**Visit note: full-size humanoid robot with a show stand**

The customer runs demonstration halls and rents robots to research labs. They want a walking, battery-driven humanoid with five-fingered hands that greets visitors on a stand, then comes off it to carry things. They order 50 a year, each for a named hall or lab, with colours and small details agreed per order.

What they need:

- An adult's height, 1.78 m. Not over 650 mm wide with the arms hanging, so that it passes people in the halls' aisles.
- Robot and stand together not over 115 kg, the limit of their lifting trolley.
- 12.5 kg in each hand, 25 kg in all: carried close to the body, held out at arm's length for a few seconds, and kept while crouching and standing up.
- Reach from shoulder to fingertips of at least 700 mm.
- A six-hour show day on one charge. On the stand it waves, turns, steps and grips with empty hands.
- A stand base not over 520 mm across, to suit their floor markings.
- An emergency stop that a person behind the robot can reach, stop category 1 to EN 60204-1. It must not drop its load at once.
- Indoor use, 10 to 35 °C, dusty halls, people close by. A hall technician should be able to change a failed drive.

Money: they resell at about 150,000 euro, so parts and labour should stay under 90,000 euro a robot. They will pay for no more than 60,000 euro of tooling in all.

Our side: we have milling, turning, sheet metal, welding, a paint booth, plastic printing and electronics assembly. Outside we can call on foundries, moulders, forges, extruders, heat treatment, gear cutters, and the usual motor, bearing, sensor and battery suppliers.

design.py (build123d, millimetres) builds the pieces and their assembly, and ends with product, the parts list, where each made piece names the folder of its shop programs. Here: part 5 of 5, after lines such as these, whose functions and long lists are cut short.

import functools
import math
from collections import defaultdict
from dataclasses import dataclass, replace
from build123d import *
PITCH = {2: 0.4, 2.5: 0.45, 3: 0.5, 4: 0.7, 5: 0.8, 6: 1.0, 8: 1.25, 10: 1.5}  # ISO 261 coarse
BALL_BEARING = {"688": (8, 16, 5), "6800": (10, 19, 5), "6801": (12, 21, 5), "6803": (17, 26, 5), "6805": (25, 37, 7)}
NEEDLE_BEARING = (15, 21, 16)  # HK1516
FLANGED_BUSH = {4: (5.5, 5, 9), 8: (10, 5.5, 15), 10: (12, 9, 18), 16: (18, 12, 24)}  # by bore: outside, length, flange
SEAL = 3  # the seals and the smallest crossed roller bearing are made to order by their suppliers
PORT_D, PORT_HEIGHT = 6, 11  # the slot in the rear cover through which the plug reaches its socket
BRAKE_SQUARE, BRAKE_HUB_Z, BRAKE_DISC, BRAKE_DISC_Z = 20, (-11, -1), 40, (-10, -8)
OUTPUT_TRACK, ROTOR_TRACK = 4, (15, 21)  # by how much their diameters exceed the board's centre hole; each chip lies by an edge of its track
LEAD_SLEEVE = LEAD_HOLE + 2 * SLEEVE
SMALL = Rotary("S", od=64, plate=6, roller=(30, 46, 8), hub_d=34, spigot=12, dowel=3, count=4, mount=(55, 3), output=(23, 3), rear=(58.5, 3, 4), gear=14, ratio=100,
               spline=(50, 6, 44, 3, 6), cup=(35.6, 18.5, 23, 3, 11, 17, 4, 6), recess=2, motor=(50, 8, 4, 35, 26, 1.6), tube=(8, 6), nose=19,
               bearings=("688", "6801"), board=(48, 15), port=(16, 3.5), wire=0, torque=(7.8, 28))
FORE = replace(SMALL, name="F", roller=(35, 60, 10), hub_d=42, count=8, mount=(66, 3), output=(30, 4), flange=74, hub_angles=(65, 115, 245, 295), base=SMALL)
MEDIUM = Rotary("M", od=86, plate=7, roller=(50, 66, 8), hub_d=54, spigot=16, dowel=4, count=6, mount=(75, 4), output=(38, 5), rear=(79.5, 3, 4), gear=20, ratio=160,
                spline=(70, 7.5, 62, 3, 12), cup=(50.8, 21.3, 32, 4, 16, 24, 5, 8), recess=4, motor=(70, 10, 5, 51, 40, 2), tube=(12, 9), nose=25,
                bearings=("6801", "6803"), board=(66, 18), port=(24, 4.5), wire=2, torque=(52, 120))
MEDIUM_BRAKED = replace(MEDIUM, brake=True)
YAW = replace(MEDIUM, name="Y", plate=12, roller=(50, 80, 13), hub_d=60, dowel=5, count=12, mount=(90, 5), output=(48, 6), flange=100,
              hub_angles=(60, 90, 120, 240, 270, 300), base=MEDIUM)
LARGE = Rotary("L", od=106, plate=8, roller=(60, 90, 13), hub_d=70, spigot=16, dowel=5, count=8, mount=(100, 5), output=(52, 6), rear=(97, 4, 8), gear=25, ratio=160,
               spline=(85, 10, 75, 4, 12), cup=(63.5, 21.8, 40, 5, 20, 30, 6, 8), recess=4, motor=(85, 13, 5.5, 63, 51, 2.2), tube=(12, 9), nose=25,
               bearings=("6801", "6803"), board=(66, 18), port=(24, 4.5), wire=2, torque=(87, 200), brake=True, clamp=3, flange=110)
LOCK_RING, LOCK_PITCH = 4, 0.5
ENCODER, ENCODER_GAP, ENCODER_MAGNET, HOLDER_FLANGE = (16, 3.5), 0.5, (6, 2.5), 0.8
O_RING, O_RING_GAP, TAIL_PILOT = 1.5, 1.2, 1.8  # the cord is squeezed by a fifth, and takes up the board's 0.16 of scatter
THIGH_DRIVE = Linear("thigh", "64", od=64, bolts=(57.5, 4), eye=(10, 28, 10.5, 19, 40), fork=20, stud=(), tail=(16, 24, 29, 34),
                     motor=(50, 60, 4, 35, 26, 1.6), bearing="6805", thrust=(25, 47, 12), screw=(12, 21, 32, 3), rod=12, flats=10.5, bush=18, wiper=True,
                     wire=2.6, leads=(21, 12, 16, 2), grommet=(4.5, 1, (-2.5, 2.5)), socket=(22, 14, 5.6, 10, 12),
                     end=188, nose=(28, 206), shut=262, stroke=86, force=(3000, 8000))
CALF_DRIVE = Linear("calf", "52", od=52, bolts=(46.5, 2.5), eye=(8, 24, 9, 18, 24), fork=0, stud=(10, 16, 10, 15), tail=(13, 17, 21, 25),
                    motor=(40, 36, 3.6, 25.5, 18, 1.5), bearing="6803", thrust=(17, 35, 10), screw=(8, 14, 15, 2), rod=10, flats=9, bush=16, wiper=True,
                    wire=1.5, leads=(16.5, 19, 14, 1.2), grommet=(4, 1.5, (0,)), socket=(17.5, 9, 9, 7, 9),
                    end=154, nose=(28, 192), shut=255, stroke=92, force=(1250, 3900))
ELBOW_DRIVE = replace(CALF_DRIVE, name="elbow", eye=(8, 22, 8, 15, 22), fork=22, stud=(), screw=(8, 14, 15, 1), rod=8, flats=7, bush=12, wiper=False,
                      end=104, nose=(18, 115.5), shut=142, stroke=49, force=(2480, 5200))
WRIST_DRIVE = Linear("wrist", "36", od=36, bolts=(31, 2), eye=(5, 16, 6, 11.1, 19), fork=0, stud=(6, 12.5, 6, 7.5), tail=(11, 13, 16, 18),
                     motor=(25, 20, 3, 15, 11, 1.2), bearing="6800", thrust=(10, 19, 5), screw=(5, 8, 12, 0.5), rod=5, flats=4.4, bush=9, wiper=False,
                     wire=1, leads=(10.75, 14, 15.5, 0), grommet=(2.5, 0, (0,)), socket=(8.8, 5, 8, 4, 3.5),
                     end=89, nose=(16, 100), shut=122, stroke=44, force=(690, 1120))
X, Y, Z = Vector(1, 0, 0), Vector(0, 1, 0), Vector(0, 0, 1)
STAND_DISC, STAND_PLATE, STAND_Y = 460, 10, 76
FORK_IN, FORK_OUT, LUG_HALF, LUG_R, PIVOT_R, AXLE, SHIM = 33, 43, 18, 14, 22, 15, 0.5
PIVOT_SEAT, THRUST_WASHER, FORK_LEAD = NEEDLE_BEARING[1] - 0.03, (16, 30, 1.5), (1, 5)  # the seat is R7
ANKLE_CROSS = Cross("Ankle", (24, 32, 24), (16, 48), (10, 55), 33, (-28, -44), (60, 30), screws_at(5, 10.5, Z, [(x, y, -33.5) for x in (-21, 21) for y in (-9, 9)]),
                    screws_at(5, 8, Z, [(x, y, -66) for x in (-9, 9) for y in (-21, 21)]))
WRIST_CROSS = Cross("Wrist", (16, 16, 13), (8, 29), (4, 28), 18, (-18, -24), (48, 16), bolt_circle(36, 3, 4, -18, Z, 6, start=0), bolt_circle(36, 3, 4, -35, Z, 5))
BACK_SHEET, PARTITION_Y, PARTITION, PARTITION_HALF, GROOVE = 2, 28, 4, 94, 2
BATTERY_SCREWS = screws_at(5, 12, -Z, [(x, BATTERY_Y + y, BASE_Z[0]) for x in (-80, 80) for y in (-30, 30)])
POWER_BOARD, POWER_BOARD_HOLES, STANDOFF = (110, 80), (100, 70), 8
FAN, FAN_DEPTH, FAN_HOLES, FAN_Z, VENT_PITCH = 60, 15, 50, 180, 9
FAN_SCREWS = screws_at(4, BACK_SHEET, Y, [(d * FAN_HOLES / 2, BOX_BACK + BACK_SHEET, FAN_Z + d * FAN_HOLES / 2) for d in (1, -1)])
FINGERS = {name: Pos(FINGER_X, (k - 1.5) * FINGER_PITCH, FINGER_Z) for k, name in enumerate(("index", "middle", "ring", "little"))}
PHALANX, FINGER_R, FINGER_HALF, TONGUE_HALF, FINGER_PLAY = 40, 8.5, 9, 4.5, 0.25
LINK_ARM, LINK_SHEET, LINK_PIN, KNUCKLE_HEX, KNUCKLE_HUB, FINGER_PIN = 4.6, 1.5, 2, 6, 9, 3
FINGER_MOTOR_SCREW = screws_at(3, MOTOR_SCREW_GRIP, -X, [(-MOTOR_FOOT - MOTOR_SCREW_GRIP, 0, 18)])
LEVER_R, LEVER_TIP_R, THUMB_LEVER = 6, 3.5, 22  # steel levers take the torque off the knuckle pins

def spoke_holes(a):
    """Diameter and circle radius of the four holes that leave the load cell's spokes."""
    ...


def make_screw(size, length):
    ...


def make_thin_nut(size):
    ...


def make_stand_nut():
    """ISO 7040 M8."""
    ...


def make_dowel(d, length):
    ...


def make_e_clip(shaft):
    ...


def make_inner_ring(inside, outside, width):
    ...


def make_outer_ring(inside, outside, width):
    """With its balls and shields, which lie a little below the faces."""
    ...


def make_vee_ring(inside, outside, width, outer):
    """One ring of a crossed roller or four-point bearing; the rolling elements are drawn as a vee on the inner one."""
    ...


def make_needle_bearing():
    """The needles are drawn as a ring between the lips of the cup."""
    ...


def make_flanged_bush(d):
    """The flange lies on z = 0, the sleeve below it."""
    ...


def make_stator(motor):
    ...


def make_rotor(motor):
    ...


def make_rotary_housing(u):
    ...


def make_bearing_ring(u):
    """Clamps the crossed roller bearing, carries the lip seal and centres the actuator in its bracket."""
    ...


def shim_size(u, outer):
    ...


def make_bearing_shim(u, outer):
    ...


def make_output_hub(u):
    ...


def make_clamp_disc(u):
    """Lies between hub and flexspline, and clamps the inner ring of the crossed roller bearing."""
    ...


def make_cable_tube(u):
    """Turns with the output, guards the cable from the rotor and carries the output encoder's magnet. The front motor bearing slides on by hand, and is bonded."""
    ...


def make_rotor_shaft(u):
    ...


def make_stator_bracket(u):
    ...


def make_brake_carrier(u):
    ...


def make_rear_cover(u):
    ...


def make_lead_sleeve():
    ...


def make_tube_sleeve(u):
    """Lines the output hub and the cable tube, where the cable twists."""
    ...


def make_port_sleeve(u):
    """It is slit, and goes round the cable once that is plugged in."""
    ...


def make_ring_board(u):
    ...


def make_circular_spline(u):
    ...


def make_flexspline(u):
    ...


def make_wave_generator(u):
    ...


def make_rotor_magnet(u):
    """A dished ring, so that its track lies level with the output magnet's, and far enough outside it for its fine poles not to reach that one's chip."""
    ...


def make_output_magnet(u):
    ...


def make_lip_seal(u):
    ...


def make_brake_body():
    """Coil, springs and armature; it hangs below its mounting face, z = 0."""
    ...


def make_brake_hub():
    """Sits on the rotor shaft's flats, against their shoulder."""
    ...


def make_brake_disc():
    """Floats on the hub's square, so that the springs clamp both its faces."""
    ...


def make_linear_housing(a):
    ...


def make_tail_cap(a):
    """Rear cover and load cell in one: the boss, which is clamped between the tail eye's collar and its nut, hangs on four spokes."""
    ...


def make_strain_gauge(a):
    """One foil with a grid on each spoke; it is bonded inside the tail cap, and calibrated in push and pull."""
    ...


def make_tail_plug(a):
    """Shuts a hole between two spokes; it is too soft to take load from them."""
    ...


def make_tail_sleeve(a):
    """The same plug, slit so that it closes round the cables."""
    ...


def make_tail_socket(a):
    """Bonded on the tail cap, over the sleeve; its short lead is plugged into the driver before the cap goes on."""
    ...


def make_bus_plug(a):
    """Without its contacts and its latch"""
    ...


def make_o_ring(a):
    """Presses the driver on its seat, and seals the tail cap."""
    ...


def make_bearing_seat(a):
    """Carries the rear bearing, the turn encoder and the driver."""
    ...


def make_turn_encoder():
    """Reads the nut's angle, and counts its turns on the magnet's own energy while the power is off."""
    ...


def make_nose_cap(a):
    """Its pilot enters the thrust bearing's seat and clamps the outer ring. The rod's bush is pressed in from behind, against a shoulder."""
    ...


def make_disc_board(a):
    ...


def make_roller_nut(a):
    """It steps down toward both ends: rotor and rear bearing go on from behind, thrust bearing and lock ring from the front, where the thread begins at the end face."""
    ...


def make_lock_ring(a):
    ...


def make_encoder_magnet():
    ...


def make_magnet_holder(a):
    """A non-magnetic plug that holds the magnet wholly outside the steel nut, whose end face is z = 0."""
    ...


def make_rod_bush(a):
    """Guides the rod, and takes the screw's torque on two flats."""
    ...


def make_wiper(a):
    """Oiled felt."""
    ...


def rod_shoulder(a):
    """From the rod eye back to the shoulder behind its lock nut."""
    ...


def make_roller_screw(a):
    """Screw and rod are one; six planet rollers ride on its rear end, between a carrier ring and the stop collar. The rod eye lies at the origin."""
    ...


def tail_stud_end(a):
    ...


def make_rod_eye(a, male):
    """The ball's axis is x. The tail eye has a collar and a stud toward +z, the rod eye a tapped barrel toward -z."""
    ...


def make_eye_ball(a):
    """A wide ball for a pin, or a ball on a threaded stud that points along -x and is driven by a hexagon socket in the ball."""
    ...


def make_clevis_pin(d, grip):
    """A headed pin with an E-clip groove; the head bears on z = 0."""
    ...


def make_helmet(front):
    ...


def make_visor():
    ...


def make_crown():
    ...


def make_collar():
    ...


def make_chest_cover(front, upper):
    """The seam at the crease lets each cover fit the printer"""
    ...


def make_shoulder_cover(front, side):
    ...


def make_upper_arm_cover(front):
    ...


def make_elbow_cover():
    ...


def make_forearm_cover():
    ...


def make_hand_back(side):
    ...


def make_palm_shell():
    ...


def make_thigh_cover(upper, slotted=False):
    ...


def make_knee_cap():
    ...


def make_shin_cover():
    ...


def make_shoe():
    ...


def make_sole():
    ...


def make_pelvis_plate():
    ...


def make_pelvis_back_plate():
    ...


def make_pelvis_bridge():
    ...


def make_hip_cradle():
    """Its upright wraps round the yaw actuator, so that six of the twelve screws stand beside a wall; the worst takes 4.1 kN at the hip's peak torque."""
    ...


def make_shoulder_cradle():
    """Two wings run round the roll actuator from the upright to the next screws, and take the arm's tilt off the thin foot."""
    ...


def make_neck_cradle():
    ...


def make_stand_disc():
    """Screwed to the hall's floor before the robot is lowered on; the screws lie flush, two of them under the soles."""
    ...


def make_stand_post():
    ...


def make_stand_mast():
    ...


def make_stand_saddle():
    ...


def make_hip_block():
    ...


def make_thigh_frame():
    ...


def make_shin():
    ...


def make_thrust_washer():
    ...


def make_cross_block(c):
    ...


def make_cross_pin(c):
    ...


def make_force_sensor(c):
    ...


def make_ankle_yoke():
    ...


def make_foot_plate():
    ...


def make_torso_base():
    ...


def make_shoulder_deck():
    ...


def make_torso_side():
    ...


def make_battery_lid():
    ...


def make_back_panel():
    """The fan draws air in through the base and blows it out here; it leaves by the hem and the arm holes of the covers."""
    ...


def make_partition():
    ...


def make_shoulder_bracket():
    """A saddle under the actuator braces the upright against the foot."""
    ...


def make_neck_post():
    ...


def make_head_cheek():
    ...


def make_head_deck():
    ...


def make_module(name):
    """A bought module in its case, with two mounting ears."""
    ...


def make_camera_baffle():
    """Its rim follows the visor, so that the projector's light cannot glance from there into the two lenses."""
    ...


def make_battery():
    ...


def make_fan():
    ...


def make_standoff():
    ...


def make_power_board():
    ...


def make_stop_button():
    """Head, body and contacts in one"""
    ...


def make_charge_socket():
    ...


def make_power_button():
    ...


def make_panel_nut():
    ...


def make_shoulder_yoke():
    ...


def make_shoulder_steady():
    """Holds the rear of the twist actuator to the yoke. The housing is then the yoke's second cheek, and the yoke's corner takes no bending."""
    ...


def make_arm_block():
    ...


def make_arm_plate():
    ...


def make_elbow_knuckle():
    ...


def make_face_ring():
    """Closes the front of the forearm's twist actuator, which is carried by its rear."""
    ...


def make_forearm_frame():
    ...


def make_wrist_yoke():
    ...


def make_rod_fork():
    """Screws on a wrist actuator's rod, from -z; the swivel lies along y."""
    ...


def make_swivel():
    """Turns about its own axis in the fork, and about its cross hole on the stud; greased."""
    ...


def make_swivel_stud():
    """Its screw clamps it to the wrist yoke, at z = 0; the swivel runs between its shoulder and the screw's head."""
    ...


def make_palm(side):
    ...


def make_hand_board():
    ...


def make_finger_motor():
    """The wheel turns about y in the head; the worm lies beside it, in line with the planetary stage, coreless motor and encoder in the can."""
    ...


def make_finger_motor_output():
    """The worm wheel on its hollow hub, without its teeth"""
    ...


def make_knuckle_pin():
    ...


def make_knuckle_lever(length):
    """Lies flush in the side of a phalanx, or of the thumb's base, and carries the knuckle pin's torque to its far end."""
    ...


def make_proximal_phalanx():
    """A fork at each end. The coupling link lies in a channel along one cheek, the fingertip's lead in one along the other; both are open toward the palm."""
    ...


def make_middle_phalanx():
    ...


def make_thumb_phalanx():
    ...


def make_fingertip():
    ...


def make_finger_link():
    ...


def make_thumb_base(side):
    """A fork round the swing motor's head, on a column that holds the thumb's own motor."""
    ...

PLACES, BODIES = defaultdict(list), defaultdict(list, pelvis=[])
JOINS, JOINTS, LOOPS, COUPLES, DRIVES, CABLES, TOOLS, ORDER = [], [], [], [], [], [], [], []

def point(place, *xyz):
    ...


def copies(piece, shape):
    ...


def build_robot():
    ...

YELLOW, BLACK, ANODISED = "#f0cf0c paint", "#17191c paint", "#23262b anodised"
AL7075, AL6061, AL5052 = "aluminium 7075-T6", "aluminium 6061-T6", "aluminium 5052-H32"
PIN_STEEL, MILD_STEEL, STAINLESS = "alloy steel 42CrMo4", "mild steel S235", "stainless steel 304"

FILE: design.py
AXLE_STEEL, LINK_STEEL, BRONZE = "bearing steel 100Cr6", "stainless spring steel 301", "phosphor bronze"
PIECES = {}


def made(name, material, finish, **more):
    PIECES[name] = {"folder": name.lower().replace(" ", "_"), "material": material, "finish": finish, **more}


def bought(name, sold_as, material=None, finish=None, grams=None, threads=None, **more):
    facts = {"material": material, "finish": finish, "grams": grams, "threads": threads, **more}
    PIECES[name] = {"bought": sold_as, **{key: value for key, value in facts.items() if value}}


def sleeving(name, outside):
    bought(name, f"silicone cable bush {outside:g} across, cut from sleeving", "silicone", "black rubber")


def thread(male, d, start, end, pitch=None):
    return {"male": male, "d": d, "pitch": pitch or PITCH[d], "from": start, "to": end}


def threads_for(screws):
    """The tapped holes of a bought unit that these screws go into."""
    return [thread(False, screws.size, point(seat, 0, 0, -screws.grip), point(seat, 0, 0, -screws.length - 2 * PITCH[screws.size])) for seat in screws.seats]


def list_actuator_pieces():
    for u, roller_grams in ((SMALL, (30, 22)), (FORE, (78, 52)), (MEDIUM, (45, 37)), (YAW, (155, 115)), (LARGE, (170, 130))):
        made(f"Rotary housing {u.name}", AL6061, ANODISED)
        made(f"Bearing ring {u.name}", AL6061, "aluminium")
        made(f"Output hub {u.name}", AL7075, "aluminium")
        made(f"Clamp disc {u.name}", AL7075, "aluminium")
        for ring, grams in zip(("outer", "inner"), roller_grams):
            bought(f"Crossed roller {u.name} {ring} ring", "crossed roller bearing {} x {} x {}".format(*u.roller), "bearing steel", "ground steel", grams)
            bought(f"{ring.title()} shim {u.name}", "shim ring {:.0f} x {:.0f}, from a set of 0.2 to 0.5 in steps of 0.02".format(*shim_size(u, ring == "outer")), "steel", "bright steel")
        bought(f"Lip seal {u.name}", f"shaft seal {u.hub_d} x {u.hub_d + 2 * SEAL} x {SEAL}, NBR", "rubber NBR", "black rubber")
    for u, gear_grams, motor_grams, motor_torque in ((SMALL, (45, 18, 24), (72, 32), 0.25), (MEDIUM, (130, 56, 70), (192, 72), 0.75), (LARGE, (210, 84, 126), (300, 118), 1.4)):
        made(f"Stator bracket {u.name}", AL6061, ANODISED)
        made(f"Rear cover {u.name}", AL6061, ANODISED)
        reducer = f"strain wave reducer, high-torque cup component set {u.gear}, {u.ratio} to 1, {u.torque[0]} N m, hollow wave generator"
        for part, grams in zip(("Circular spline", "Flexspline", "Wave generator"), gear_grams):
            bought(f"{part} {u.name}", reducer, "alloy steel", "bright steel", grams)
        motor = f"frameless torque motor {u.motor[0]} x {u.motor[1]}, bore {u.motor[4]}, {motor_torque} N m, 48 V, with thermistor"
        bought(f"Stator {u.name}", motor, "laminated steel and copper", "copper", motor_grams[0])
        bought(f"Rotor {u.name}", motor, "steel ring with neodymium magnets", "nickel", motor_grams[1])
    for u in (SMALL, MEDIUM, MEDIUM_BRAKED, LARGE):
        made(f"Rotor shaft {u.variant}", AL7075, "aluminium")
        made(f"Cable tube {u.variant}", STAINLESS, "stainless steel")
    for u in (SMALL, FORE, MEDIUM, MEDIUM_BRAKED, YAW, LARGE):
        sleeving(f"Tube sleeve {u.variant}", u.tube[1])
    for u in (MEDIUM_BRAKED, LARGE):
        made(f"Brake carrier {u.name}", AL6061, ANODISED)
    for u in (SMALL, MEDIUM):
        made(f"Ring driver {u.board[0]}", "FR4", "green")
        bought(f"Rotor magnet {u.name}", f"encoder magnet ring, dished, {u.board[1] + ROTOR_TRACK[1]} across, N42SH track with 20 poles on its face", "aluminium and neodymium", "nickel")
        bought(f"Output magnet {u.name}", f"encoder magnet ring, flat, {u.board[1] + OUTPUT_TRACK} across, N42SH, diametral, for a chip beside the shaft", "neodymium", "nickel")
    for part, grams in (("body", 150), ("disc", None)):
        bought(f"Brake {part}", "spring-applied brake 1.3 N m, 48 V, 56 x 12, with floating disc", "steel", "zinc steel", grams)
    bought("Brake hub", f"square drive hub {BRAKE_SQUARE}, bore 17 with two flats", "steel", "zinc steel")

    for a, motor_grams, motor_torque in ((THIGH_DRIVE, (430, 190), 1.8), (CALF_DRIVE, (205, 70), 0.5), (WRIST_DRIVE, (50, 13), 0.07)):
        made(f"Tail cap {a.family}", AL7075, ANODISED)
        bought(f"Tail sleeve {a.family}", f"slit cable grommet for a {spoke_holes(a)[0]:g} mm hole, NBR", "rubber NBR", "black rubber")
        bought(f"Tail plug {a.family}", f"blind grommet for a {spoke_holes(a)[0]:g} mm hole, NBR", "rubber NBR", "black rubber")
        bought(f"Strain gauge {a.family}", "foil strain gauge, full bridge 1000 ohm, for a spoked load cell", "polyimide foil", "copper", 0.3)
        bought(f"O-ring {a.family}", f"O-ring {a.plug_d - 2 * O_RING:g} x {O_RING}, NBR", "rubber NBR", "black rubber")
        made(f"Magnet holder {a.family}", AL6061, "aluminium")
        made(f"Bearing seat {a.family}", AL6061, "aluminium")
        motor = f"frameless servo motor {a.motor[0]} x {a.motor[1]}, bore {a.motor[4]}, {motor_torque} N m, 48 V, with thermistor"
        bought(f"Stator {a.family}", motor, "laminated steel and copper", "copper", motor_grams[0])
        bought(f"Rotor {a.family}", motor, "steel ring with neodymium magnets", "nickel", motor_grams[1])
        for ring in ("outer", "inner"):
            bought(f"Thrust bearing {a.family} {ring} ring", "four-point contact bearing {} x {} x {}".format(*a.thrust), "bearing steel", "ground steel")
        bought(f"Lock ring {a.family}", f"round lock nut M{a.thrust[0]} x {LOCK_PITCH}", "steel", "blackened steel", threads=[thread(False, a.thrust[0], Z * 0, Z * LOCK_RING, LOCK_PITCH)])
        bought(f"Encoder magnet {a.family}", "diametral encoder magnet {} x {}".format(*ENCODER_MAGNET), "neodymium", "nickel")
        bought(f"Lock nut M{a.eye[0]}", f"ISO4035 M{a.eye[0]}")
    made("Disc driver 64", "FR4", "green")
    made("Disc driver 52", "FR4", "green")
    bought("Disc driver 36", "round servo drive module 26 mm, 20 to 80 V, 3 A, with encoder and bridge inputs", "FR4", "green", 4)
    bought("Turn encoder", "multi-turn absolute kit encoder {} x {}, Wiegand counter, SPI, 3.3 V".format(*ENCODER), "FR4", "black plastic", 2)
    for a, amps in ((THIGH_DRIVE, 20), (CALF_DRIVE, 8), (ELBOW_DRIVE, 8), (WRIST_DRIVE, 2)):
        size, reach = a.eye[0], a.eye[4]
        for half in (f"Tail socket {a.family}", f"Bus plug {a.name}"):
            bought(half, f"keyed, latching connector pair, 2 power and 2 signal contacts, 100 V {amps} A", "PA6", "black plastic")
        made(f"Linear housing {a.name}", AL7075, ANODISED)
        made(f"Nose cap {a.name}", AL7075, ANODISED)
        screw = f"inverted planetary roller screw {a.screw[0]} x {a.screw[3]}, stroke {a.stroke}, rod {a.rod} with two flats, static {3 * a.force[1] / 1000:g} kN"
        bought(f"Roller nut {a.name}", screw, "bearing steel", "ground steel", threads=[thread(True, a.thrust[0], Z * a.nut_end, Z * (a.lock_z - 1), LOCK_PITCH)])
        bought(f"Roller screw {a.name}", screw, "bearing steel", "chrome", threads=[thread(True, size, Z * (1.1 * size - reach), -Z * (rod_shoulder(a) + 1))])
        made(f"Rod bush {a.name}", BRONZE, "bronze")
        if a.wiper:
            made(f"Wiper {a.name}", "felt", "grey felt")
        rod_end = f"rod end M{size}, short, " + (f"with ball stud M{a.stud[2]}" if a.stud else f"wide ball {a.fork}")
        bought(f"Tail eye {a.name}", rod_end, "steel", "zinc steel", threads=[thread(True, size, Z * tail_stud_end(a), Z * (a.tail[2] - 2 * PITCH[size]))])
        if a is not WRIST_DRIVE:
            bought(f"Rod eye {a.name}", rod_end, "steel", "zinc steel", threads=[thread(False, size, -Z * reach, Z * (1.1 * size + 1 - reach))])
        bought(f"Eye ball {a.name}", rod_end, "bearing steel", "chrome", threads=a.stud and [thread(True, a.stud[2], -X * a.stud[1], -X * (a.stud[1] + a.stud[3]))])


def list_standard_parts():
    for name in PLACES:
        kind, size = name.split()[:2] if " " in name else (name, "")
        if kind == "Screw":
            bought(name, f"ISO4762 {size}")
        elif kind == "E-clip":
            bought(name, f"DIN6799 {size}")
        elif kind == "Dowel":
            d, length = size.split("x")
            bought(name, f"ISO2338 {size}") if int(d) <= FINGER_PIN and int(length) >= 6 else bought(name, f"hardened dowel pin {d} m6 x {length}, steel, ISO 8734", "hardened steel", "ground steel")
        elif kind == "Bearing" and size in BALL_BEARING:
            bought(name, f"BEARING {size}")
        elif kind == "Pin":
            made(name, *((AXLE_STEEL, "ground steel") if size.startswith(f"{AXLE}x") else (PIN_STEEL, "blackened steel")))
    for d, (outside, length, flange) in FLANGED_BUSH.items():
        bought(f"Bush {d}", f"flanged composite bush {d} x {outside} x {length}, flange {flange}", "steel, bronze and PTFE", "bronze")


def list_body_pieces():
    for name in ("Pelvis plate", "Pelvis bridge", "Hip cradle", "Shoulder cradle", "Neck cradle", "Hip block", "Thigh frame", "Shin", "Ankle yoke", "Foot plate",
                 "Torso base", "Shoulder deck", "Shoulder bracket", "Neck post", "Head cheek", "Head deck", "Shoulder yoke", "Shoulder steady", "Arm block", "Arm plate",
                 "Elbow knuckle", "Face ring", "Forearm frame", "Wrist yoke", "Palm left", "Palm right"):
        made(name, AL7075, ANODISED)
    made("Pelvis back plate", AL6061, ANODISED)
    for name in ("Torso side", "Battery lid", "Back panel", "Partition"):
        made(name, AL5052, ANODISED)
    for name in ("Stand disc", "Stand post", "Stand mast", "Stand saddle"):
        made(name, MILD_STEEL, BLACK)
    for name in ("Helmet front", "Helmet back", "Chest cover", "Belly cover", "Upper back cover", "Lower back cover", "Shoulder cover front left", "Shoulder cover back left",
                 "Shoulder cover front right", "Shoulder cover back right", "Upper arm cover front", "Upper arm cover back", "Elbow cover", "Forearm cover",
                 "Hand back left", "Hand back right", "Thigh cover upper", "Thigh cover upper right", "Thigh cover lower", "Knee cap", "Shin cover"):
        made(name, "PA12", YELLOW, **({"inside": BLACK} if "arm cover" in name or "Elbow" in name else {}))
    for name in ("Collar", "Camera baffle", "Palm shell", "Proximal phalanx", "Middle phalanx", "Thumb phalanx", "Thumb base left", "Thumb base right"):
        made(name, "PA12", "#17191c plastic")
    made("Shoe", "PA12", "#2b2e32 paint")
    made("Crown", "PA12", "#6b7075 paint")
    made("Visor", "resin", "#0c0e12 plastic")  # clear, polished on both faces, under a lacquer that is dark to the eye and passes infrared
    made("Sole", "rubber", "black rubber")
    made("Finger link", LINK_STEEL, "stainless steel")
    made("Knuckle pin", STAINLESS, "stainless steel")
    for name in ("Finger lever", "Thumb lever", "Swivel stud"):
        made(name, PIN_STEEL, "blackened steel")
    made("Rod fork", PIN_STEEL, "zinc steel")
    made("Swivel", BRONZE, "bronze")
    made("Power board", "FR4", "green")
    made("Hand board", "FR4", "green")
    for c, rating, grams in ((ANKLE_CROSS, "3000 N, 250 N m, 12 to 80 V", 320), (WRIST_CROSS, "1300 N, 60 N m", 90)):
        made(f"{c.name} cross", PIN_STEEL, "blackened steel")
        made(f"{c.name} cross pin", PIN_STEEL, "blackened steel")
        bought(f"{c.name} sensor", f"six-axis force sensor {c.sensor[0]} x {c.sensor[1]}, {rating}", "aluminium", "aluminium", grams, threads_for(c.yoke_screws))
    finger_motor_name = "coreless gear motor 10 mm, 24 V 5 W, with encoder, planetary stage 16 to 1 and self-locking worm head 36 to 1, hollow hexagon output"
    bought("Finger motor", finger_motor_name, "steel", "dark grey steel", 48, threads_for(FINGER_MOTOR_SCREW))
    bought("Finger motor output", finger_motor_name, "bronze", "bronze", 9)
    bought("Fingertip", "tactile fingertip sensor 16 x 17 x 22", "PA6", "#17191c plastic", 6)
    bought("Stand nut", "ISO7040 M8")
    bought("Needle bearing", "drawn cup needle bearing HK1516, {} x {} x {}".format(*NEEDLE_BEARING), "bearing steel", "bright steel", 15)
    bought("Thrust washer", "composite thrust washer {} x {} x {}".format(*THRUST_WASHER), "steel, bronze and PTFE", "bronze")
    sleeving("Lead sleeve", LEAD_SLEEVE)
    for name, u in (("Port sleeve", MEDIUM), ("Port sleeve S", SMALL)):
        bought(name, f"slit cable grommet, oval {u.port[0]} x {PORT_D}, NBR", "rubber NBR", "black rubber")
    bought("Battery", "lithium-ion battery 51.8 V 40 Ah, two halves 14S4P in one case, each for 60 A with its own fuse and protection board; switch input, switched charge port and thermistor", "cells in an aluminium case", "dark grey", 11000, threads_for(BATTERY_SCREWS))
    bought("Fan", f"fan {FAN} x {FAN_DEPTH}, 12 V 2 W", "PBT", "black plastic", 40, threads_for(FAN_SCREWS))
    bought("Standoff", f"hexagon standoff M3 x {STANDOFF}, male and female", "brass", "nickel", threads=[thread(True, 3, Z * 0, -Z * PARTITION), thread(False, 3, Z * STANDOFF, Z * 1.5)])
    for name, sold_as, material, finish, thread_end in (("Stop button", "emergency stop button 16 mm, 30 mm head, twist release, 2 NC", "PA6", "red plastic", -9.5),
                                                        ("Power button", "panel push button 16 mm, latching, flush, 3 A", STAINLESS, "stainless steel", -15),
                                                        ("Charge socket", "GX aviation connector, 16 mm panel socket, 2 pins, 125 V, 7 A", "zinc", "nickel", 11.5)):
        bought(name, sold_as, material, finish, 16, [thread(True, 16, Z * 0, Z * thread_end, 1)])
    bought("Panel nut", "panel nut M16 x 1", "brass", "nickel", threads=[thread(False, 16, Z * 0, -Z * 3, 1)])
    for name, sold_as, finish, grams in (("Computer", "robot computer 100 TOPS, 12 V 40 W, with heat sink and radio stop receiver", "dark grey", 620),
                                         ("Bus switch", "EtherCAT to CAN FD gateway module, 6 channels, 12 V 3 W", "green", 90),
                                         ("Converter", "DC converter 36 to 75 V in, 12 V 100 W out, with input fuse", "aluminium", 160),
                                         ("Stop relay", "two-channel safety relay module, 12 V 2 W, one prompt contact and one that opens 3 s later", "black plastic", 70),
                                         ("Contactor", "DC contactor 100 V 100 A, 12 V coil", "black plastic", 190),
                                         ("Main fuse", "fuse 60 A 80 V in a holder", "black plastic", 50),
                                         ("Brake resistor", "wirewound resistor 2.2 ohm in an aluminium case, size HS50, 1.2 kJ a pulse", "aluminium", 35),
                                         ("Gyroscope", "inertial measurement unit, 12 V 1 W", "red", 35),
                                         ("Depth camera", "infrared stereo depth camera, USB 5 V 3 W", "dark grey", 70),
                                         ("Microphone array", "linear array of four microphones, USB", "black plastic", 10),
                                         ("Speaker pair", "stereo speaker module 2 x 3 W, USB", "black plastic", 45)):
        bought(name, sold_as, "electronics in a case", finish, grams)


def fingers(side, angle):
    return {f"{side} {finger}": angle for finger in FINGERS}


def step_with(side):
    return {f"{side} hip pitch": 35, f"{side} knee": 62, f"{side} ankle pitch": -24, f"{side} hip roll": 3, f"{side} hip yaw": -8, f"{side} ankle roll": 5}


def holding(elbow, grip):
    arm = {"shoulder pitch": 35, "shoulder roll": 8, "elbow": elbow, "wrist flexion": 20 * (grip > 0), "thumb swing": 20 * (grip > 0)}
    return {name: angle for side in ("left", "right") for name, angle in {**{f"{side} {joint}": value for joint, value in arm.items()}, **fingers(side, grip)}.items()}


POSES = [
    {"neck yaw": 30, "right shoulder pitch": 60, "right shoulder roll": 35, "right elbow": 90, "right arm twist": 20, "right forearm twist": 50, "right wrist deviation": 15,
     "left shoulder roll": 16, **fingers("right", -40), **step_with("left")},
    {"neck pitch": 12, **holding(60, -40)},
    {"waist yaw": 30, "waist roll": 4, **holding(75, 20), **step_with("right")},
    {"left shoulder roll": 12, "right shoulder roll": 12, "left elbow": 30, "right elbow": 30},
    {},
]

if __name__ == "__main__":
    build_robot()
    list_actuator_pieces()
    list_body_pieces()
    list_standard_parts()
    assembly = Compound(children=[
        *copies("Pelvis plate", make_pelvis_plate()),  # Pelvis plate
        *copies("Pelvis bridge", make_pelvis_bridge()),  # Pelvis bridge
        *copies("Gyroscope", make_module("Gyroscope")),  # Gyroscope
        *copies("Rotary housing L", make_rotary_housing(LARGE)),  # Rotary housing L
        *copies("Output hub L", make_output_hub(LARGE)),  # Output hub L
        *copies("Crossed roller L inner ring", make_vee_ring(*LARGE.roller, False)),  # Crossed roller L inner ring
        *copies("Crossed roller L outer ring", make_vee_ring(*LARGE.roller, True)),  # Crossed roller L outer ring
        *copies("Clamp disc L", make_clamp_disc(LARGE)),  # Clamp disc L
        *copies("Inner shim L", make_bearing_shim(LARGE, False)),  # Inner shim L
        *copies("Outer shim L", make_bearing_shim(LARGE, True)),  # Outer shim L
        *copies("Cable tube L braked", make_cable_tube(LARGE)),  # Cable tube L braked
        *copies("Tube sleeve L braked", make_tube_sleeve(LARGE)),  # Tube sleeve L braked
        *copies("Bearing ring L", make_bearing_ring(LARGE)),  # Bearing ring L
        *copies("Lip seal L", make_lip_seal(LARGE)),  # Lip seal L
        *copies("Flexspline L", make_flexspline(LARGE)),  # Flexspline L
        *copies("Circular spline L", make_circular_spline(LARGE)),  # Circular spline L
        *copies("Rotor shaft L braked", make_rotor_shaft(LARGE)),  # Rotor shaft L braked
        *copies("Wave generator L", make_wave_generator(LARGE)),  # Wave generator L
        *copies("Bearing 6801 inner ring", make_inner_ring(*BALL_BEARING["6801"])),  # Bearing 6801 inner ring
        *copies("Bearing 6801 outer ring", make_outer_ring(*BALL_BEARING["6801"])),  # Bearing 6801 outer ring
        *copies("Rotor L", make_rotor(LARGE.motor)),  # Rotor L
        *copies("Stator bracket L", make_stator_bracket(LARGE)),  # Stator bracket L
        *copies("Bearing 6803 inner ring", make_inner_ring(*BALL_BEARING["6803"])),  # Bearing 6803 inner ring
        *copies("Bearing 6803 outer ring", make_outer_ring(*BALL_BEARING["6803"])),  # Bearing 6803 outer ring
        *copies("Stator L", make_stator(LARGE.motor)),  # Stator L
        *copies("Lead sleeve", make_lead_sleeve()),  # Lead sleeve
        *copies("Brake carrier L", make_brake_carrier(LARGE)),  # Brake carrier L
        *copies("Brake body", make_brake_body()),  # Brake body
        *copies("Brake disc", make_brake_disc()),  # Brake disc
        *copies("Brake hub", make_brake_hub()),  # Brake hub
        *copies("Rotor magnet M", make_rotor_magnet(MEDIUM)),  # Rotor magnet M
        *copies("Output magnet M", make_output_magnet(MEDIUM)),  # Output magnet M
        *copies("Ring driver 66", make_ring_board(MEDIUM)),  # Ring driver 66
        *copies("Rear cover L", make_rear_cover(LARGE)),  # Rear cover L
        *copies("Port sleeve", make_port_sleeve(MEDIUM)),  # Port sleeve
        *copies("Pelvis back plate", make_pelvis_back_plate()),  # Pelvis back plate
        *copies("Hip cradle", make_hip_cradle()),  # Hip cradle
        *copies("Rotary housing Y", make_rotary_housing(YAW)),  # Rotary housing Y
        *copies("Output hub Y", make_output_hub(YAW)),  # Output hub Y
        *copies("Crossed roller Y inner ring", make_vee_ring(*YAW.roller, False)),  # Crossed roller Y inner ring
        *copies("Crossed roller Y outer ring", make_vee_ring(*YAW.roller, True)),  # Crossed roller Y outer ring
        *copies("Clamp disc Y", make_clamp_disc(YAW)),  # Clamp disc Y
        *copies("Inner shim Y", make_bearing_shim(YAW, False)),  # Inner shim Y
        *copies("Outer shim Y", make_bearing_shim(YAW, True)),  # Outer shim Y
        *copies("Tube sleeve Y", make_tube_sleeve(YAW)),  # Tube sleeve Y
        *copies("Bearing ring Y", make_bearing_ring(YAW)),  # Bearing ring Y
        *copies("Lip seal Y", make_lip_seal(YAW)),  # Lip seal Y
        *copies("Rotary housing M", make_rotary_housing(MEDIUM)),  # Rotary housing M
        *copies("Output hub M", make_output_hub(MEDIUM)),  # Output hub M
        *copies("Crossed roller M inner ring", make_vee_ring(*MEDIUM.roller, False)),  # Crossed roller M inner ring
        *copies("Crossed roller M outer ring", make_vee_ring(*MEDIUM.roller, True)),  # Crossed roller M outer ring
        *copies("Clamp disc M", make_clamp_disc(MEDIUM)),  # Clamp disc M
        *copies("Inner shim M", make_bearing_shim(MEDIUM, False)),  # Inner shim M
        *copies("Outer shim M", make_bearing_shim(MEDIUM, True)),  # Outer shim M
        *copies("Cable tube M", make_cable_tube(MEDIUM)),  # Cable tube M
        *copies("Tube sleeve M", make_tube_sleeve(MEDIUM)),  # Tube sleeve M
        *copies("Bearing ring M", make_bearing_ring(MEDIUM)),  # Bearing ring M
        *copies("Lip seal M", make_lip_seal(MEDIUM)),  # Lip seal M
        *copies("Flexspline M", make_flexspline(MEDIUM)),  # Flexspline M
        *copies("Circular spline M", make_circular_spline(MEDIUM)),  # Circular spline M
        *copies("Rotor shaft M", make_rotor_shaft(MEDIUM)),  # Rotor shaft M
        *copies("Wave generator M", make_wave_generator(MEDIUM)),  # Wave generator M
        *copies("Rotor M", make_rotor(MEDIUM.motor)),  # Rotor M
        *copies("Stator bracket M", make_stator_bracket(MEDIUM)),  # Stator bracket M
        *copies("Stator M", make_stator(MEDIUM.motor)),  # Stator M
        *copies("Rear cover M", make_rear_cover(MEDIUM)),  # Rear cover M
        *copies("Torso base", make_torso_base()),  # Torso base
        *copies("Partition", make_partition()),  # Partition
        *copies("Computer", make_module("Computer")),  # Computer
        *copies("Bus switch", make_module("Bus switch")),  # Bus switch
        *copies("Converter", make_module("Converter")),  # Converter
        *copies("Stop relay", make_module("Stop relay")),  # Stop relay
        *copies("Contactor", make_module("Contactor")),  # Contactor
        *copies("Main fuse", make_module("Main fuse")),  # Main fuse
        *copies("Brake resistor", make_module("Brake resistor")),  # Brake resistor
        *copies("Standoff", make_standoff()),  # Standoff
        *copies("Power board", make_power_board()),  # Power board
        *copies("Shoulder deck", make_shoulder_deck()),  # Shoulder deck
        *copies("Torso side", make_torso_side()),  # Torso side
        *copies("Battery", make_battery()),  # Battery
        *copies("Battery lid", make_battery_lid()),  # Battery lid
        *copies("Back panel", make_back_panel()),  # Back panel
        *copies("Fan", make_fan()),  # Fan
        *copies("Neck post", make_neck_post()),  # Neck post
        *copies("Rotary housing S", make_rotary_housing(SMALL)),  # Rotary housing S
        *copies("Output hub S", make_output_hub(SMALL)),  # Output hub S
        *copies("Crossed roller S inner ring", make_vee_ring(*SMALL.roller, False)),  # Crossed roller S inner ring
        *copies("Crossed roller S outer ring", make_vee_ring(*SMALL.roller, True)),  # Crossed roller S outer ring
        *copies("Clamp disc S", make_clamp_disc(SMALL)),  # Clamp disc S
        *copies("Inner shim S", make_bearing_shim(SMALL, False)),  # Inner shim S
        *copies("Outer shim S", make_bearing_shim(SMALL, True)),  # Outer shim S
        *copies("Cable tube S", make_cable_tube(SMALL)),  # Cable tube S
        *copies("Tube sleeve S", make_tube_sleeve(SMALL)),  # Tube sleeve S
        *copies("Bearing ring S", make_bearing_ring(SMALL)),  # Bearing ring S
        *copies("Lip seal S", make_lip_seal(SMALL)),  # Lip seal S
        *copies("Flexspline S", make_flexspline(SMALL)),  # Flexspline S
        *copies("Circular spline S", make_circular_spline(SMALL)),  # Circular spline S
        *copies("Rotor shaft S", make_rotor_shaft(SMALL)),  # Rotor shaft S
        *copies("Wave generator S", make_wave_generator(SMALL)),  # Wave generator S
        *copies("Bearing 688 inner ring", make_inner_ring(*BALL_BEARING["688"])),  # Bearing 688 inner ring
        *copies("Bearing 688 outer ring", make_outer_ring(*BALL_BEARING["688"])),  # Bearing 688 outer ring
        *copies("Rotor S", make_rotor(SMALL.motor)),  # Rotor S
        *copies("Stator bracket S", make_stator_bracket(SMALL)),  # Stator bracket S
        *copies("Stator S", make_stator(SMALL.motor)),  # Stator S
        *copies("Rotor magnet S", make_rotor_magnet(SMALL)),  # Rotor magnet S
        *copies("Output magnet S", make_output_magnet(SMALL)),  # Output magnet S

        *copies("Ring driver 48", make_ring_board(SMALL)),  # Ring driver 48
        *copies("Rear cover S", make_rear_cover(SMALL)),  # Rear cover S
        *copies("Port sleeve S", make_port_sleeve(SMALL)),  # Port sleeve S
        *copies("Shoulder bracket", make_shoulder_bracket()),  # Shoulder bracket
        *copies("Cable tube M braked", make_cable_tube(MEDIUM_BRAKED)),  # Cable tube M braked
        *copies("Tube sleeve M braked", make_tube_sleeve(MEDIUM_BRAKED)),  # Tube sleeve M braked
        *copies("Rotor shaft M braked", make_rotor_shaft(MEDIUM_BRAKED)),  # Rotor shaft M braked
        *copies("Brake carrier M", make_brake_carrier(MEDIUM_BRAKED)),  # Brake carrier M
        *copies("Collar", make_collar()),  # Collar
        *copies("Belly cover", make_chest_cover(True, False)),  # Belly cover
        *copies("Chest cover", make_chest_cover(True, True)),  # Chest cover
        *copies("Lower back cover", make_chest_cover(False, False)),  # Lower back cover
        *copies("Power button", make_power_button()),  # Power button
        *copies("Panel nut", make_panel_nut()),  # Panel nut
        *copies("Charge socket", make_charge_socket()),  # Charge socket
        *copies("Upper back cover", make_chest_cover(False, True)),  # Upper back cover
        *copies("Stop button", make_stop_button()),  # Stop button
        *copies("Neck cradle", make_neck_cradle()),  # Neck cradle
        *copies("Head cheek", make_head_cheek()),  # Head cheek
        *copies("Head deck", make_head_deck()),  # Head deck
        *copies("Depth camera", make_module("Depth camera")),  # Depth camera
        *copies("Camera baffle", make_camera_baffle()),  # Camera baffle
        *copies("Microphone array", make_module("Microphone array")),  # Microphone array
        *copies("Speaker pair", make_module("Speaker pair")),  # Speaker pair
        *copies("Helmet front", make_helmet(True)),  # Helmet front
        *copies("Visor", make_visor()),  # Visor
        *copies("Crown", make_crown()),  # Crown
        *copies("Helmet back", make_helmet(False)),  # Helmet back
        *copies("Hip block", make_hip_block()),  # Hip block
        *copies("Needle bearing", make_needle_bearing()),  # Needle bearing
        *copies("Thrust washer", make_thrust_washer()),  # Thrust washer
        *copies("Thigh frame", make_thigh_frame()),  # Thigh frame
        *copies("Pin 15x86", make_clevis_pin(15, 86)),  # Pin 15x86
        *copies("Shin", make_shin()),  # Shin
        *copies("Foot plate", make_foot_plate()),  # Foot plate
        *copies("Sole", make_sole()),  # Sole
        *copies("Ankle sensor", make_force_sensor(ANKLE_CROSS)),  # Ankle sensor
        *copies("Ankle yoke", make_ankle_yoke()),  # Ankle yoke
        *copies("Shoe", make_shoe()),  # Shoe
        *copies("Ankle cross", make_cross_block(ANKLE_CROSS)),  # Ankle cross
        *copies("Ankle cross pin", make_cross_pin(ANKLE_CROSS)),  # Ankle cross pin
        *copies("Linear housing calf", make_linear_housing(CALF_DRIVE)),  # Linear housing calf
        *copies("Stator 52", make_stator(CALF_DRIVE.motor)),  # Stator 52
        *copies("Roller nut calf", make_roller_nut(CALF_DRIVE)),  # Roller nut calf
        *copies("Roller screw calf", make_roller_screw(CALF_DRIVE)),  # Roller screw calf
        *copies("Thrust bearing 52 inner ring", make_vee_ring(*CALF_DRIVE.thrust, False)),  # Thrust bearing 52 inner ring
        *copies("Thrust bearing 52 outer ring", make_vee_ring(*CALF_DRIVE.thrust, True)),  # Thrust bearing 52 outer ring
        *copies("Lock ring 52", make_lock_ring(CALF_DRIVE)),  # Lock ring 52
        *copies("Rotor 52", make_rotor(CALF_DRIVE.motor)),  # Rotor 52
        *copies("Magnet holder 52", make_magnet_holder(CALF_DRIVE)),  # Magnet holder 52
        *copies("Encoder magnet 52", make_encoder_magnet()),  # Encoder magnet 52
        *copies("Nose cap calf", make_nose_cap(CALF_DRIVE)),  # Nose cap calf
        *copies("Wiper calf", make_wiper(CALF_DRIVE)),  # Wiper calf
        *copies("Rod bush calf", make_rod_bush(CALF_DRIVE)),  # Rod bush calf
        *copies("Bearing seat 52", make_bearing_seat(CALF_DRIVE)),  # Bearing seat 52
        *copies("Turn encoder", make_turn_encoder()),  # Turn encoder
        *copies("Disc driver 52", make_disc_board(CALF_DRIVE)),  # Disc driver 52
        *copies("O-ring 52", make_o_ring(CALF_DRIVE)),  # O-ring 52
        *copies("Tail cap 52", make_tail_cap(CALF_DRIVE)),  # Tail cap 52
        *copies("Tail sleeve 52", make_tail_sleeve(CALF_DRIVE)),  # Tail sleeve 52
        *copies("Tail plug 52", make_tail_plug(CALF_DRIVE)),  # Tail plug 52
        *copies("Tail socket 52", make_tail_socket(CALF_DRIVE)),  # Tail socket 52
        *copies("Bus plug calf", make_bus_plug(CALF_DRIVE)),  # Bus plug calf
        *copies("Strain gauge 52", make_strain_gauge(CALF_DRIVE)),  # Strain gauge 52
        *copies("Tail eye calf", make_rod_eye(CALF_DRIVE, True)),  # Tail eye calf
        *copies("Eye ball calf", make_eye_ball(CALF_DRIVE)),  # Eye ball calf
        *copies("Lock nut M8", make_thin_nut(8)),  # Lock nut M8
        *copies("Rod eye calf", make_rod_eye(CALF_DRIVE, False)),  # Rod eye calf
        *copies("Linear housing thigh", make_linear_housing(THIGH_DRIVE)),  # Linear housing thigh
        *copies("Stator 64", make_stator(THIGH_DRIVE.motor)),  # Stator 64
        *copies("Roller nut thigh", make_roller_nut(THIGH_DRIVE)),  # Roller nut thigh
        *copies("Roller screw thigh", make_roller_screw(THIGH_DRIVE)),  # Roller screw thigh
        *copies("Thrust bearing 64 inner ring", make_vee_ring(*THIGH_DRIVE.thrust, False)),  # Thrust bearing 64 inner ring
        *copies("Thrust bearing 64 outer ring", make_vee_ring(*THIGH_DRIVE.thrust, True)),  # Thrust bearing 64 outer ring
        *copies("Lock ring 64", make_lock_ring(THIGH_DRIVE)),  # Lock ring 64
        *copies("Rotor 64", make_rotor(THIGH_DRIVE.motor)),  # Rotor 64
        *copies("Magnet holder 64", make_magnet_holder(THIGH_DRIVE)),  # Magnet holder 64
        *copies("Encoder magnet 64", make_encoder_magnet()),  # Encoder magnet 64
        *copies("Nose cap thigh", make_nose_cap(THIGH_DRIVE)),  # Nose cap thigh
        *copies("Wiper thigh", make_wiper(THIGH_DRIVE)),  # Wiper thigh
        *copies("Rod bush thigh", make_rod_bush(THIGH_DRIVE)),  # Rod bush thigh
        *copies("Bearing seat 64", make_bearing_seat(THIGH_DRIVE)),  # Bearing seat 64
        *copies("Bearing 6805 inner ring", make_inner_ring(*BALL_BEARING["6805"])),  # Bearing 6805 inner ring
        *copies("Bearing 6805 outer ring", make_outer_ring(*BALL_BEARING["6805"])),  # Bearing 6805 outer ring
        *copies("Disc driver 64", make_disc_board(THIGH_DRIVE)),  # Disc driver 64
        *copies("O-ring 64", make_o_ring(THIGH_DRIVE)),  # O-ring 64
        *copies("Tail cap 64", make_tail_cap(THIGH_DRIVE)),  # Tail cap 64
        *copies("Tail sleeve 64", make_tail_sleeve(THIGH_DRIVE)),  # Tail sleeve 64
        *copies("Tail plug 64", make_tail_plug(THIGH_DRIVE)),  # Tail plug 64
        *copies("Tail socket 64", make_tail_socket(THIGH_DRIVE)),  # Tail socket 64
        *copies("Bus plug thigh", make_bus_plug(THIGH_DRIVE)),  # Bus plug thigh
        *copies("Strain gauge 64", make_strain_gauge(THIGH_DRIVE)),  # Strain gauge 64
        *copies("Tail eye thigh", make_rod_eye(THIGH_DRIVE, True)),  # Tail eye thigh
        *copies("Eye ball thigh", make_eye_ball(THIGH_DRIVE)),  # Eye ball thigh
        *copies("Lock nut M10", make_thin_nut(10)),  # Lock nut M10
        *copies("Rod eye thigh", make_rod_eye(THIGH_DRIVE, False)),  # Rod eye thigh
        *copies("Pin 10x36", make_clevis_pin(10, 36)),  # Pin 10x36
        *copies("Thigh cover upper", make_thigh_cover(True)),  # Thigh cover upper
        *copies("Thigh cover upper right", make_thigh_cover(True, slotted=True)),  # Thigh cover upper right
        *copies("Thigh cover lower", make_thigh_cover(False)),  # Thigh cover lower
        *copies("Shin cover", make_shin_cover()),  # Shin cover
        *copies("Knee cap", make_knee_cap()),  # Knee cap
        *copies("Shoulder cradle", make_shoulder_cradle()),  # Shoulder cradle
        *copies("Shoulder yoke", make_shoulder_yoke()),  # Shoulder yoke
        *copies("Shoulder steady", make_shoulder_steady()),  # Shoulder steady
        *copies("Arm block", make_arm_block()),  # Arm block
        *copies("Arm plate", make_arm_plate()),  # Arm plate
        *copies("Rotary housing F", make_rotary_housing(FORE)),  # Rotary housing F
        *copies("Output hub F", make_output_hub(FORE)),  # Output hub F
        *copies("Crossed roller F inner ring", make_vee_ring(*FORE.roller, False)),  # Crossed roller F inner ring
        *copies("Crossed roller F outer ring", make_vee_ring(*FORE.roller, True)),  # Crossed roller F outer ring
        *copies("Clamp disc F", make_clamp_disc(FORE)),  # Clamp disc F
        *copies("Inner shim F", make_bearing_shim(FORE, False)),  # Inner shim F
        *copies("Outer shim F", make_bearing_shim(FORE, True)),  # Outer shim F
        *copies("Tube sleeve F", make_tube_sleeve(FORE)),  # Tube sleeve F
        *copies("Bearing ring F", make_bearing_ring(FORE)),  # Bearing ring F
        *copies("Lip seal F", make_lip_seal(FORE)),  # Lip seal F
        *copies("Face ring", make_face_ring()),  # Face ring
        *copies("Forearm frame", make_forearm_frame()),  # Forearm frame
        *copies("Elbow knuckle", make_elbow_knuckle()),  # Elbow knuckle
        *copies("Elbow cover", make_elbow_cover()),  # Elbow cover
        *copies("Linear housing elbow", make_linear_housing(ELBOW_DRIVE)),  # Linear housing elbow
        *copies("Roller nut elbow", make_roller_nut(ELBOW_DRIVE)),  # Roller nut elbow
        *copies("Roller screw elbow", make_roller_screw(ELBOW_DRIVE)),  # Roller screw elbow
        *copies("Nose cap elbow", make_nose_cap(ELBOW_DRIVE)),  # Nose cap elbow
        *copies("Rod bush elbow", make_rod_bush(ELBOW_DRIVE)),  # Rod bush elbow
        *copies("Tail eye elbow", make_rod_eye(ELBOW_DRIVE, True)),  # Tail eye elbow
        *copies("Eye ball elbow", make_eye_ball(ELBOW_DRIVE)),  # Eye ball elbow
        *copies("Rod eye elbow", make_rod_eye(ELBOW_DRIVE, False)),  # Rod eye elbow
        *copies("Bus plug elbow", make_bus_plug(ELBOW_DRIVE)),  # Bus plug elbow
        *copies("Palm left", make_palm(1)),  # Palm left
        *copies("Wrist sensor", make_force_sensor(WRIST_CROSS)),  # Wrist sensor
        *copies("Wrist yoke", make_wrist_yoke()),  # Wrist yoke
        *copies("Finger motor", make_finger_motor()),  # Finger motor
        *copies("Finger motor output", make_finger_motor_output()),  # Finger motor output
        *copies("Middle phalanx", make_middle_phalanx()),  # Middle phalanx
        *copies("Fingertip", make_fingertip()),  # Fingertip
        *copies("Finger link", make_finger_link()),  # Finger link
        *copies("Proximal phalanx", make_proximal_phalanx()),  # Proximal phalanx
        *copies("Knuckle pin", make_knuckle_pin()),  # Knuckle pin
        *copies("Finger lever", make_knuckle_lever(PHALANX)),  # Finger lever
        *copies("Thumb lever", make_knuckle_lever(THUMB_LEVER)),  # Thumb lever
        *copies("Hand board", make_hand_board()),  # Hand board
        *copies("Palm shell", make_palm_shell()),  # Palm shell
        *copies("Thumb base left", make_thumb_base(1)),  # Thumb base left
        *copies("Thumb phalanx", make_thumb_phalanx()),  # Thumb phalanx
        *copies("Hand back left", make_hand_back(1)),  # Hand back left
        *copies("Wrist cross", make_cross_block(WRIST_CROSS)),  # Wrist cross
        *copies("Wrist cross pin", make_cross_pin(WRIST_CROSS)),  # Wrist cross pin
        *copies("Linear housing wrist", make_linear_housing(WRIST_DRIVE)),  # Linear housing wrist
        *copies("Stator 36", make_stator(WRIST_DRIVE.motor)),  # Stator 36
        *copies("Roller nut wrist", make_roller_nut(WRIST_DRIVE)),  # Roller nut wrist
        *copies("Roller screw wrist", make_roller_screw(WRIST_DRIVE)),  # Roller screw wrist
        *copies("Thrust bearing 36 inner ring", make_vee_ring(*WRIST_DRIVE.thrust, False)),  # Thrust bearing 36 inner ring
        *copies("Thrust bearing 36 outer ring", make_vee_ring(*WRIST_DRIVE.thrust, True)),  # Thrust bearing 36 outer ring
        *copies("Lock ring 36", make_lock_ring(WRIST_DRIVE)),  # Lock ring 36
        *copies("Rotor 36", make_rotor(WRIST_DRIVE.motor)),  # Rotor 36
        *copies("Magnet holder 36", make_magnet_holder(WRIST_DRIVE)),  # Magnet holder 36
        *copies("Encoder magnet 36", make_encoder_magnet()),  # Encoder magnet 36
        *copies("Nose cap wrist", make_nose_cap(WRIST_DRIVE)),  # Nose cap wrist
        *copies("Rod bush wrist", make_rod_bush(WRIST_DRIVE)),  # Rod bush wrist
        *copies("Bearing seat 36", make_bearing_seat(WRIST_DRIVE)),  # Bearing seat 36
        *copies("Bearing 6800 inner ring", make_inner_ring(*BALL_BEARING["6800"])),  # Bearing 6800 inner ring
        *copies("Bearing 6800 outer ring", make_outer_ring(*BALL_BEARING["6800"])),  # Bearing 6800 outer ring
        *copies("Disc driver 36", make_disc_board(WRIST_DRIVE)),  # Disc driver 36
        *copies("O-ring 36", make_o_ring(WRIST_DRIVE)),  # O-ring 36
        *copies("Tail cap 36", make_tail_cap(WRIST_DRIVE)),  # Tail cap 36
        *copies("Tail sleeve 36", make_tail_sleeve(WRIST_DRIVE)),  # Tail sleeve 36
        *copies("Tail plug 36", make_tail_plug(WRIST_DRIVE)),  # Tail plug 36
        *copies("Tail socket 36", make_tail_socket(WRIST_DRIVE)),  # Tail socket 36
        *copies("Bus plug wrist", make_bus_plug(WRIST_DRIVE)),  # Bus plug wrist
        *copies("Strain gauge 36", make_strain_gauge(WRIST_DRIVE)),  # Strain gauge 36
        *copies("Tail eye wrist", make_rod_eye(WRIST_DRIVE, True)),  # Tail eye wrist
        *copies("Eye ball wrist", make_eye_ball(WRIST_DRIVE)),  # Eye ball wrist
        *copies("Lock nut M5", make_thin_nut(5)),  # Lock nut M5
        *copies("Rod fork", make_rod_fork()),  # Rod fork
        *copies("Swivel", make_swivel()),  # Swivel
        *copies("Swivel stud", make_swivel_stud()),  # Swivel stud
        *copies("Forearm cover", make_forearm_cover()),  # Forearm cover
        *copies("Pin 10x68", make_clevis_pin(10, 68)),  # Pin 10x68
        *copies("Pin 8x68", make_clevis_pin(8, 68)),  # Pin 8x68
        *copies("Upper arm cover front", make_upper_arm_cover(True)),  # Upper arm cover front
        *copies("Upper arm cover back", make_upper_arm_cover(False)),  # Upper arm cover back
        *copies("Shoulder cover front left", make_shoulder_cover(True, 1)),  # Shoulder cover front left
        *copies("Shoulder cover back left", make_shoulder_cover(False, 1)),  # Shoulder cover back left
        *copies("Palm right", make_palm(-1)),  # Palm right
        *copies("Thumb base right", make_thumb_base(-1)),  # Thumb base right
        *copies("Hand back right", make_hand_back(-1)),  # Hand back right
        *copies("Shoulder cover front right", make_shoulder_cover(True, -1)),  # Shoulder cover front right
        *copies("Shoulder cover back right", make_shoulder_cover(False, -1)),  # Shoulder cover back right
        *copies("Stand saddle", make_stand_saddle()),  # Stand saddle
        *copies("Stand mast", make_stand_mast()),  # Stand mast
        *copies("Stand disc", make_stand_disc()),  # Stand disc
        *copies("Stand post", make_stand_post()),  # Stand post
        *copies("Stand nut", make_stand_nut()),  # Stand nut
        *copies("Bush 4", make_flanged_bush(4)),  # Bush 4
        *copies("Bush 8", make_flanged_bush(8)),  # Bush 8
        *copies("Bush 10", make_flanged_bush(10)),  # Bush 10
        *copies("Bush 16", make_flanged_bush(16)),  # Bush 16
        *copies("Dowel 2x4", make_dowel(2, 4)),  # Dowel 2x4
        *copies("Dowel 2x10", make_dowel(2, 10)),  # Dowel 2x10
        *copies("Dowel 3x8", make_dowel(3, 8)),  # Dowel 3x8
        *copies("Dowel 3x18", make_dowel(3, 18)),  # Dowel 3x18
        *copies("Dowel 4x10", make_dowel(4, 10)),  # Dowel 4x10
        *copies("Dowel 4x28", make_dowel(4, 28)),  # Dowel 4x28
        *copies("Dowel 5x12", make_dowel(5, 12)),  # Dowel 5x12
        *copies("Dowel 8x50", make_dowel(8, 50)),  # Dowel 8x50
        *copies("Dowel 10x55", make_dowel(10, 55)),  # Dowel 10x55
        *copies("E-clip 6", make_e_clip(8)),  # E-clip 6
        *copies("E-clip 8", make_e_clip(10)),  # E-clip 8
        *copies("E-clip 12", make_e_clip(15)),  # E-clip 12
        *copies("Screw M2x5", make_screw(2, 5)),  # Screw M2x5
        *copies("Screw M2x8", make_screw(2, 8)),  # Screw M2x8
        *copies("Screw M2x10", make_screw(2, 10)),  # Screw M2x10
        *copies("Screw M2.5x10", make_screw(2.5, 10)),  # Screw M2.5x10
        *copies("Screw M2.5x12", make_screw(2.5, 12)),  # Screw M2.5x12
        *copies("Screw M2.5x14", make_screw(2.5, 14)),  # Screw M2.5x14
        *copies("Screw M3x6", make_screw(3, 6)),  # Screw M3x6
        *copies("Screw M3x8", make_screw(3, 8)),  # Screw M3x8
        *copies("Screw M3x10", make_screw(3, 10)),  # Screw M3x10
        *copies("Screw M3x12", make_screw(3, 12)),  # Screw M3x12
        *copies("Screw M3x30", make_screw(3, 30)),  # Screw M3x30
        *copies("Screw M3x35", make_screw(3, 35)),  # Screw M3x35
        *copies("Screw M4x8", make_screw(4, 8)),  # Screw M4x8
        *copies("Screw M4x10", make_screw(4, 10)),  # Screw M4x10
        *copies("Screw M4x12", make_screw(4, 12)),  # Screw M4x12
        *copies("Screw M4x14", make_screw(4, 14)),  # Screw M4x14
        *copies("Screw M4x16", make_screw(4, 16)),  # Screw M4x16
        *copies("Screw M4x45", make_screw(4, 45)),  # Screw M4x45
        *copies("Screw M5x12", make_screw(5, 12)),  # Screw M5x12
        *copies("Screw M5x14", make_screw(5, 14)),  # Screw M5x14
        *copies("Screw M5x16", make_screw(5, 16)),  # Screw M5x16
        *copies("Screw M5x18", make_screw(5, 18)),  # Screw M5x18
        *copies("Screw M5x20", make_screw(5, 20)),  # Screw M5x20
        *copies("Screw M5x25", make_screw(5, 25)),  # Screw M5x25
        *copies("Screw M6x14", make_screw(6, 14)),  # Screw M6x14
        *copies("Screw M6x16", make_screw(6, 16)),  # Screw M6x16
        *copies("Screw M6x18", make_screw(6, 18)),  # Screw M6x18
        *copies("Screw M6x20", make_screw(6, 20)),  # Screw M6x20
        *copies("Screw M6x30", make_screw(6, 30)),  # Screw M6x30
        *copies("Screw M8x50", make_screw(8, 50)),  # Screw M8x50
    ])

    product = {
        "name": "Kepler Forerunner K1 humanoid robot",
        "yearly": 50,
        "pieces": {name: PIECES[name] for name in PLACES},
        "bodies": BODIES,
        "joins": JOINS,
        "joints": JOINTS,
        "loops": LOOPS,
        "couples": COUPLES,
        "drives": DRIVES,
        "tools": TOOLS,
        "balances": True,
        # Rails
        #   52 V, 60 A   battery, main fuse. Switched on by the power button and charged through the socket, both in the back
        #                The battery's two halves are fused apart and join at its outlet, ahead of the contactor; either can feed the whole robot
        #   52 V, 52 A   drive rail behind the contactor, fused on the power board: each leg 20 A, each arm 10 A, waist 7 A, neck 3 A
        #                The drivers keep within these currents, so a drive gives its peak torque or its top speed but not both at once
        #                Switching on: the power board first charges the rail's capacitors through 10 ohm, and closes the contactor 0.2 s later
        #                Braking: a full battery has 58.8 V. A chopper on the power board, fed by the rail itself, puts the brake resistor across it from 62 V
        #                down to 60.7 (28 A, 1.7 kW; sinking to a squat with the load gives 0.45 kJ). Each driver reads the rail and stops feeding it at 64 V;
        #                a suppressor diode takes spikes from 67 V. All that hangs on this rail is rated for 80 V or more
        #   12 V, 8 A    converter, fed ahead of the contactor: computer, bus switch, fan, stop relay, contactor coil
        #   12 V, 1 A and 3.3 V, 0.5 A   made on each driver; the hand board also makes 24 V, 1 A for each two of its motors (0.32 A rated, 0.72 A peak)
        # Each limb has one hybrid cable (drive rail, on 1.5 mm2 ETFE cores in the legs, and a CAN FD pair), which is plugged from drive to drive:
        #   waist   waist yaw, waist roll, and from that driver's 12 V socket the gyroscope
        #   neck    neck yaw, neck pitch
        #   leg     hip roll, hip yaw, knee, hip pitch, outer calf, inner calf, ankle sensor
        #   arm     shoulder pitch, shoulder roll, arm twist, then elbow and forearm twist, then both wrist actuators and the hand board
        # Rotary actuator: three phase wires and the thermistor's pair from the stator, brake by its own lead, both encoders on the ring driver itself
        # Linear actuator: three phase wires and the thermistor's pair from the stator, strain gauge and multi-turn encoder by their own leads to the disc driver
        #   At hip pitch, knee and ankle the driver shorts its motor through its three lower switches when the rail fails; a capacitor holds their gates
        # Phase wires, PTFE: hip pitch and knee 2 mm2 (18 A rated, 49 A peak), rotary M, Y and L 1.2 mm2 (8 and 22 A), calf and elbow 0.6 mm2, wrist 0.25 mm2
        # Hand board: six finger motors with their encoders, the fingertips by way of the motors' leads, the wrist sensor
        # Stop button: both contacts go to the stop relay. Its prompt contact tells the computer to halt, set the load down and crouch; 3 s later its
        #   other contact opens the contactor's coil whatever the computer does, which cuts all drives and lets the five brakes fall in (stop category 1)
        # Camera, microphones and speakers: USB from the computer. Fan: 12 V socket of the power board
        # Sockets of the power board, one kind for each pin-out: battery XT60, limbs XT30 female, brake resistor XT30 male, converter and computer JST VH,
        #   precharge JST XH, fan JST PH; JST GH with 2 ways for each CAN pair, 3 for the stop relay, 4 for the contactor's coil and 15 for the bus switch
        # Each cable is drawn as one jacket, without its cores, its ties and the plugs on the boards
        # Hollow shafts, cover ports and tail caps are lined; in the links' ducts and the bearing seats a cable lies still and has only its jacket
        # Cables come with crimped contacts, which are pushed into their housings after threading a hollow shaft; the port of a rotary actuator passes the
        #   whole plug, and a linear actuator has its sockets outside. The free socket of a limb's last driver takes a 120 ohm plug
        "cables": CABLES,
        "order": ORDER,
        "show": [{"move": {entry["joint"]: pose.get(entry["joint"], 0) for entry in DRIVES}, "seconds": 1.4} for pose in POSES],
        "spec": {"size": [None, None, 1780 + STAND_PLATE], "grams": 85000 + 17900, "volts": 52},  # the robot and its stand
    }
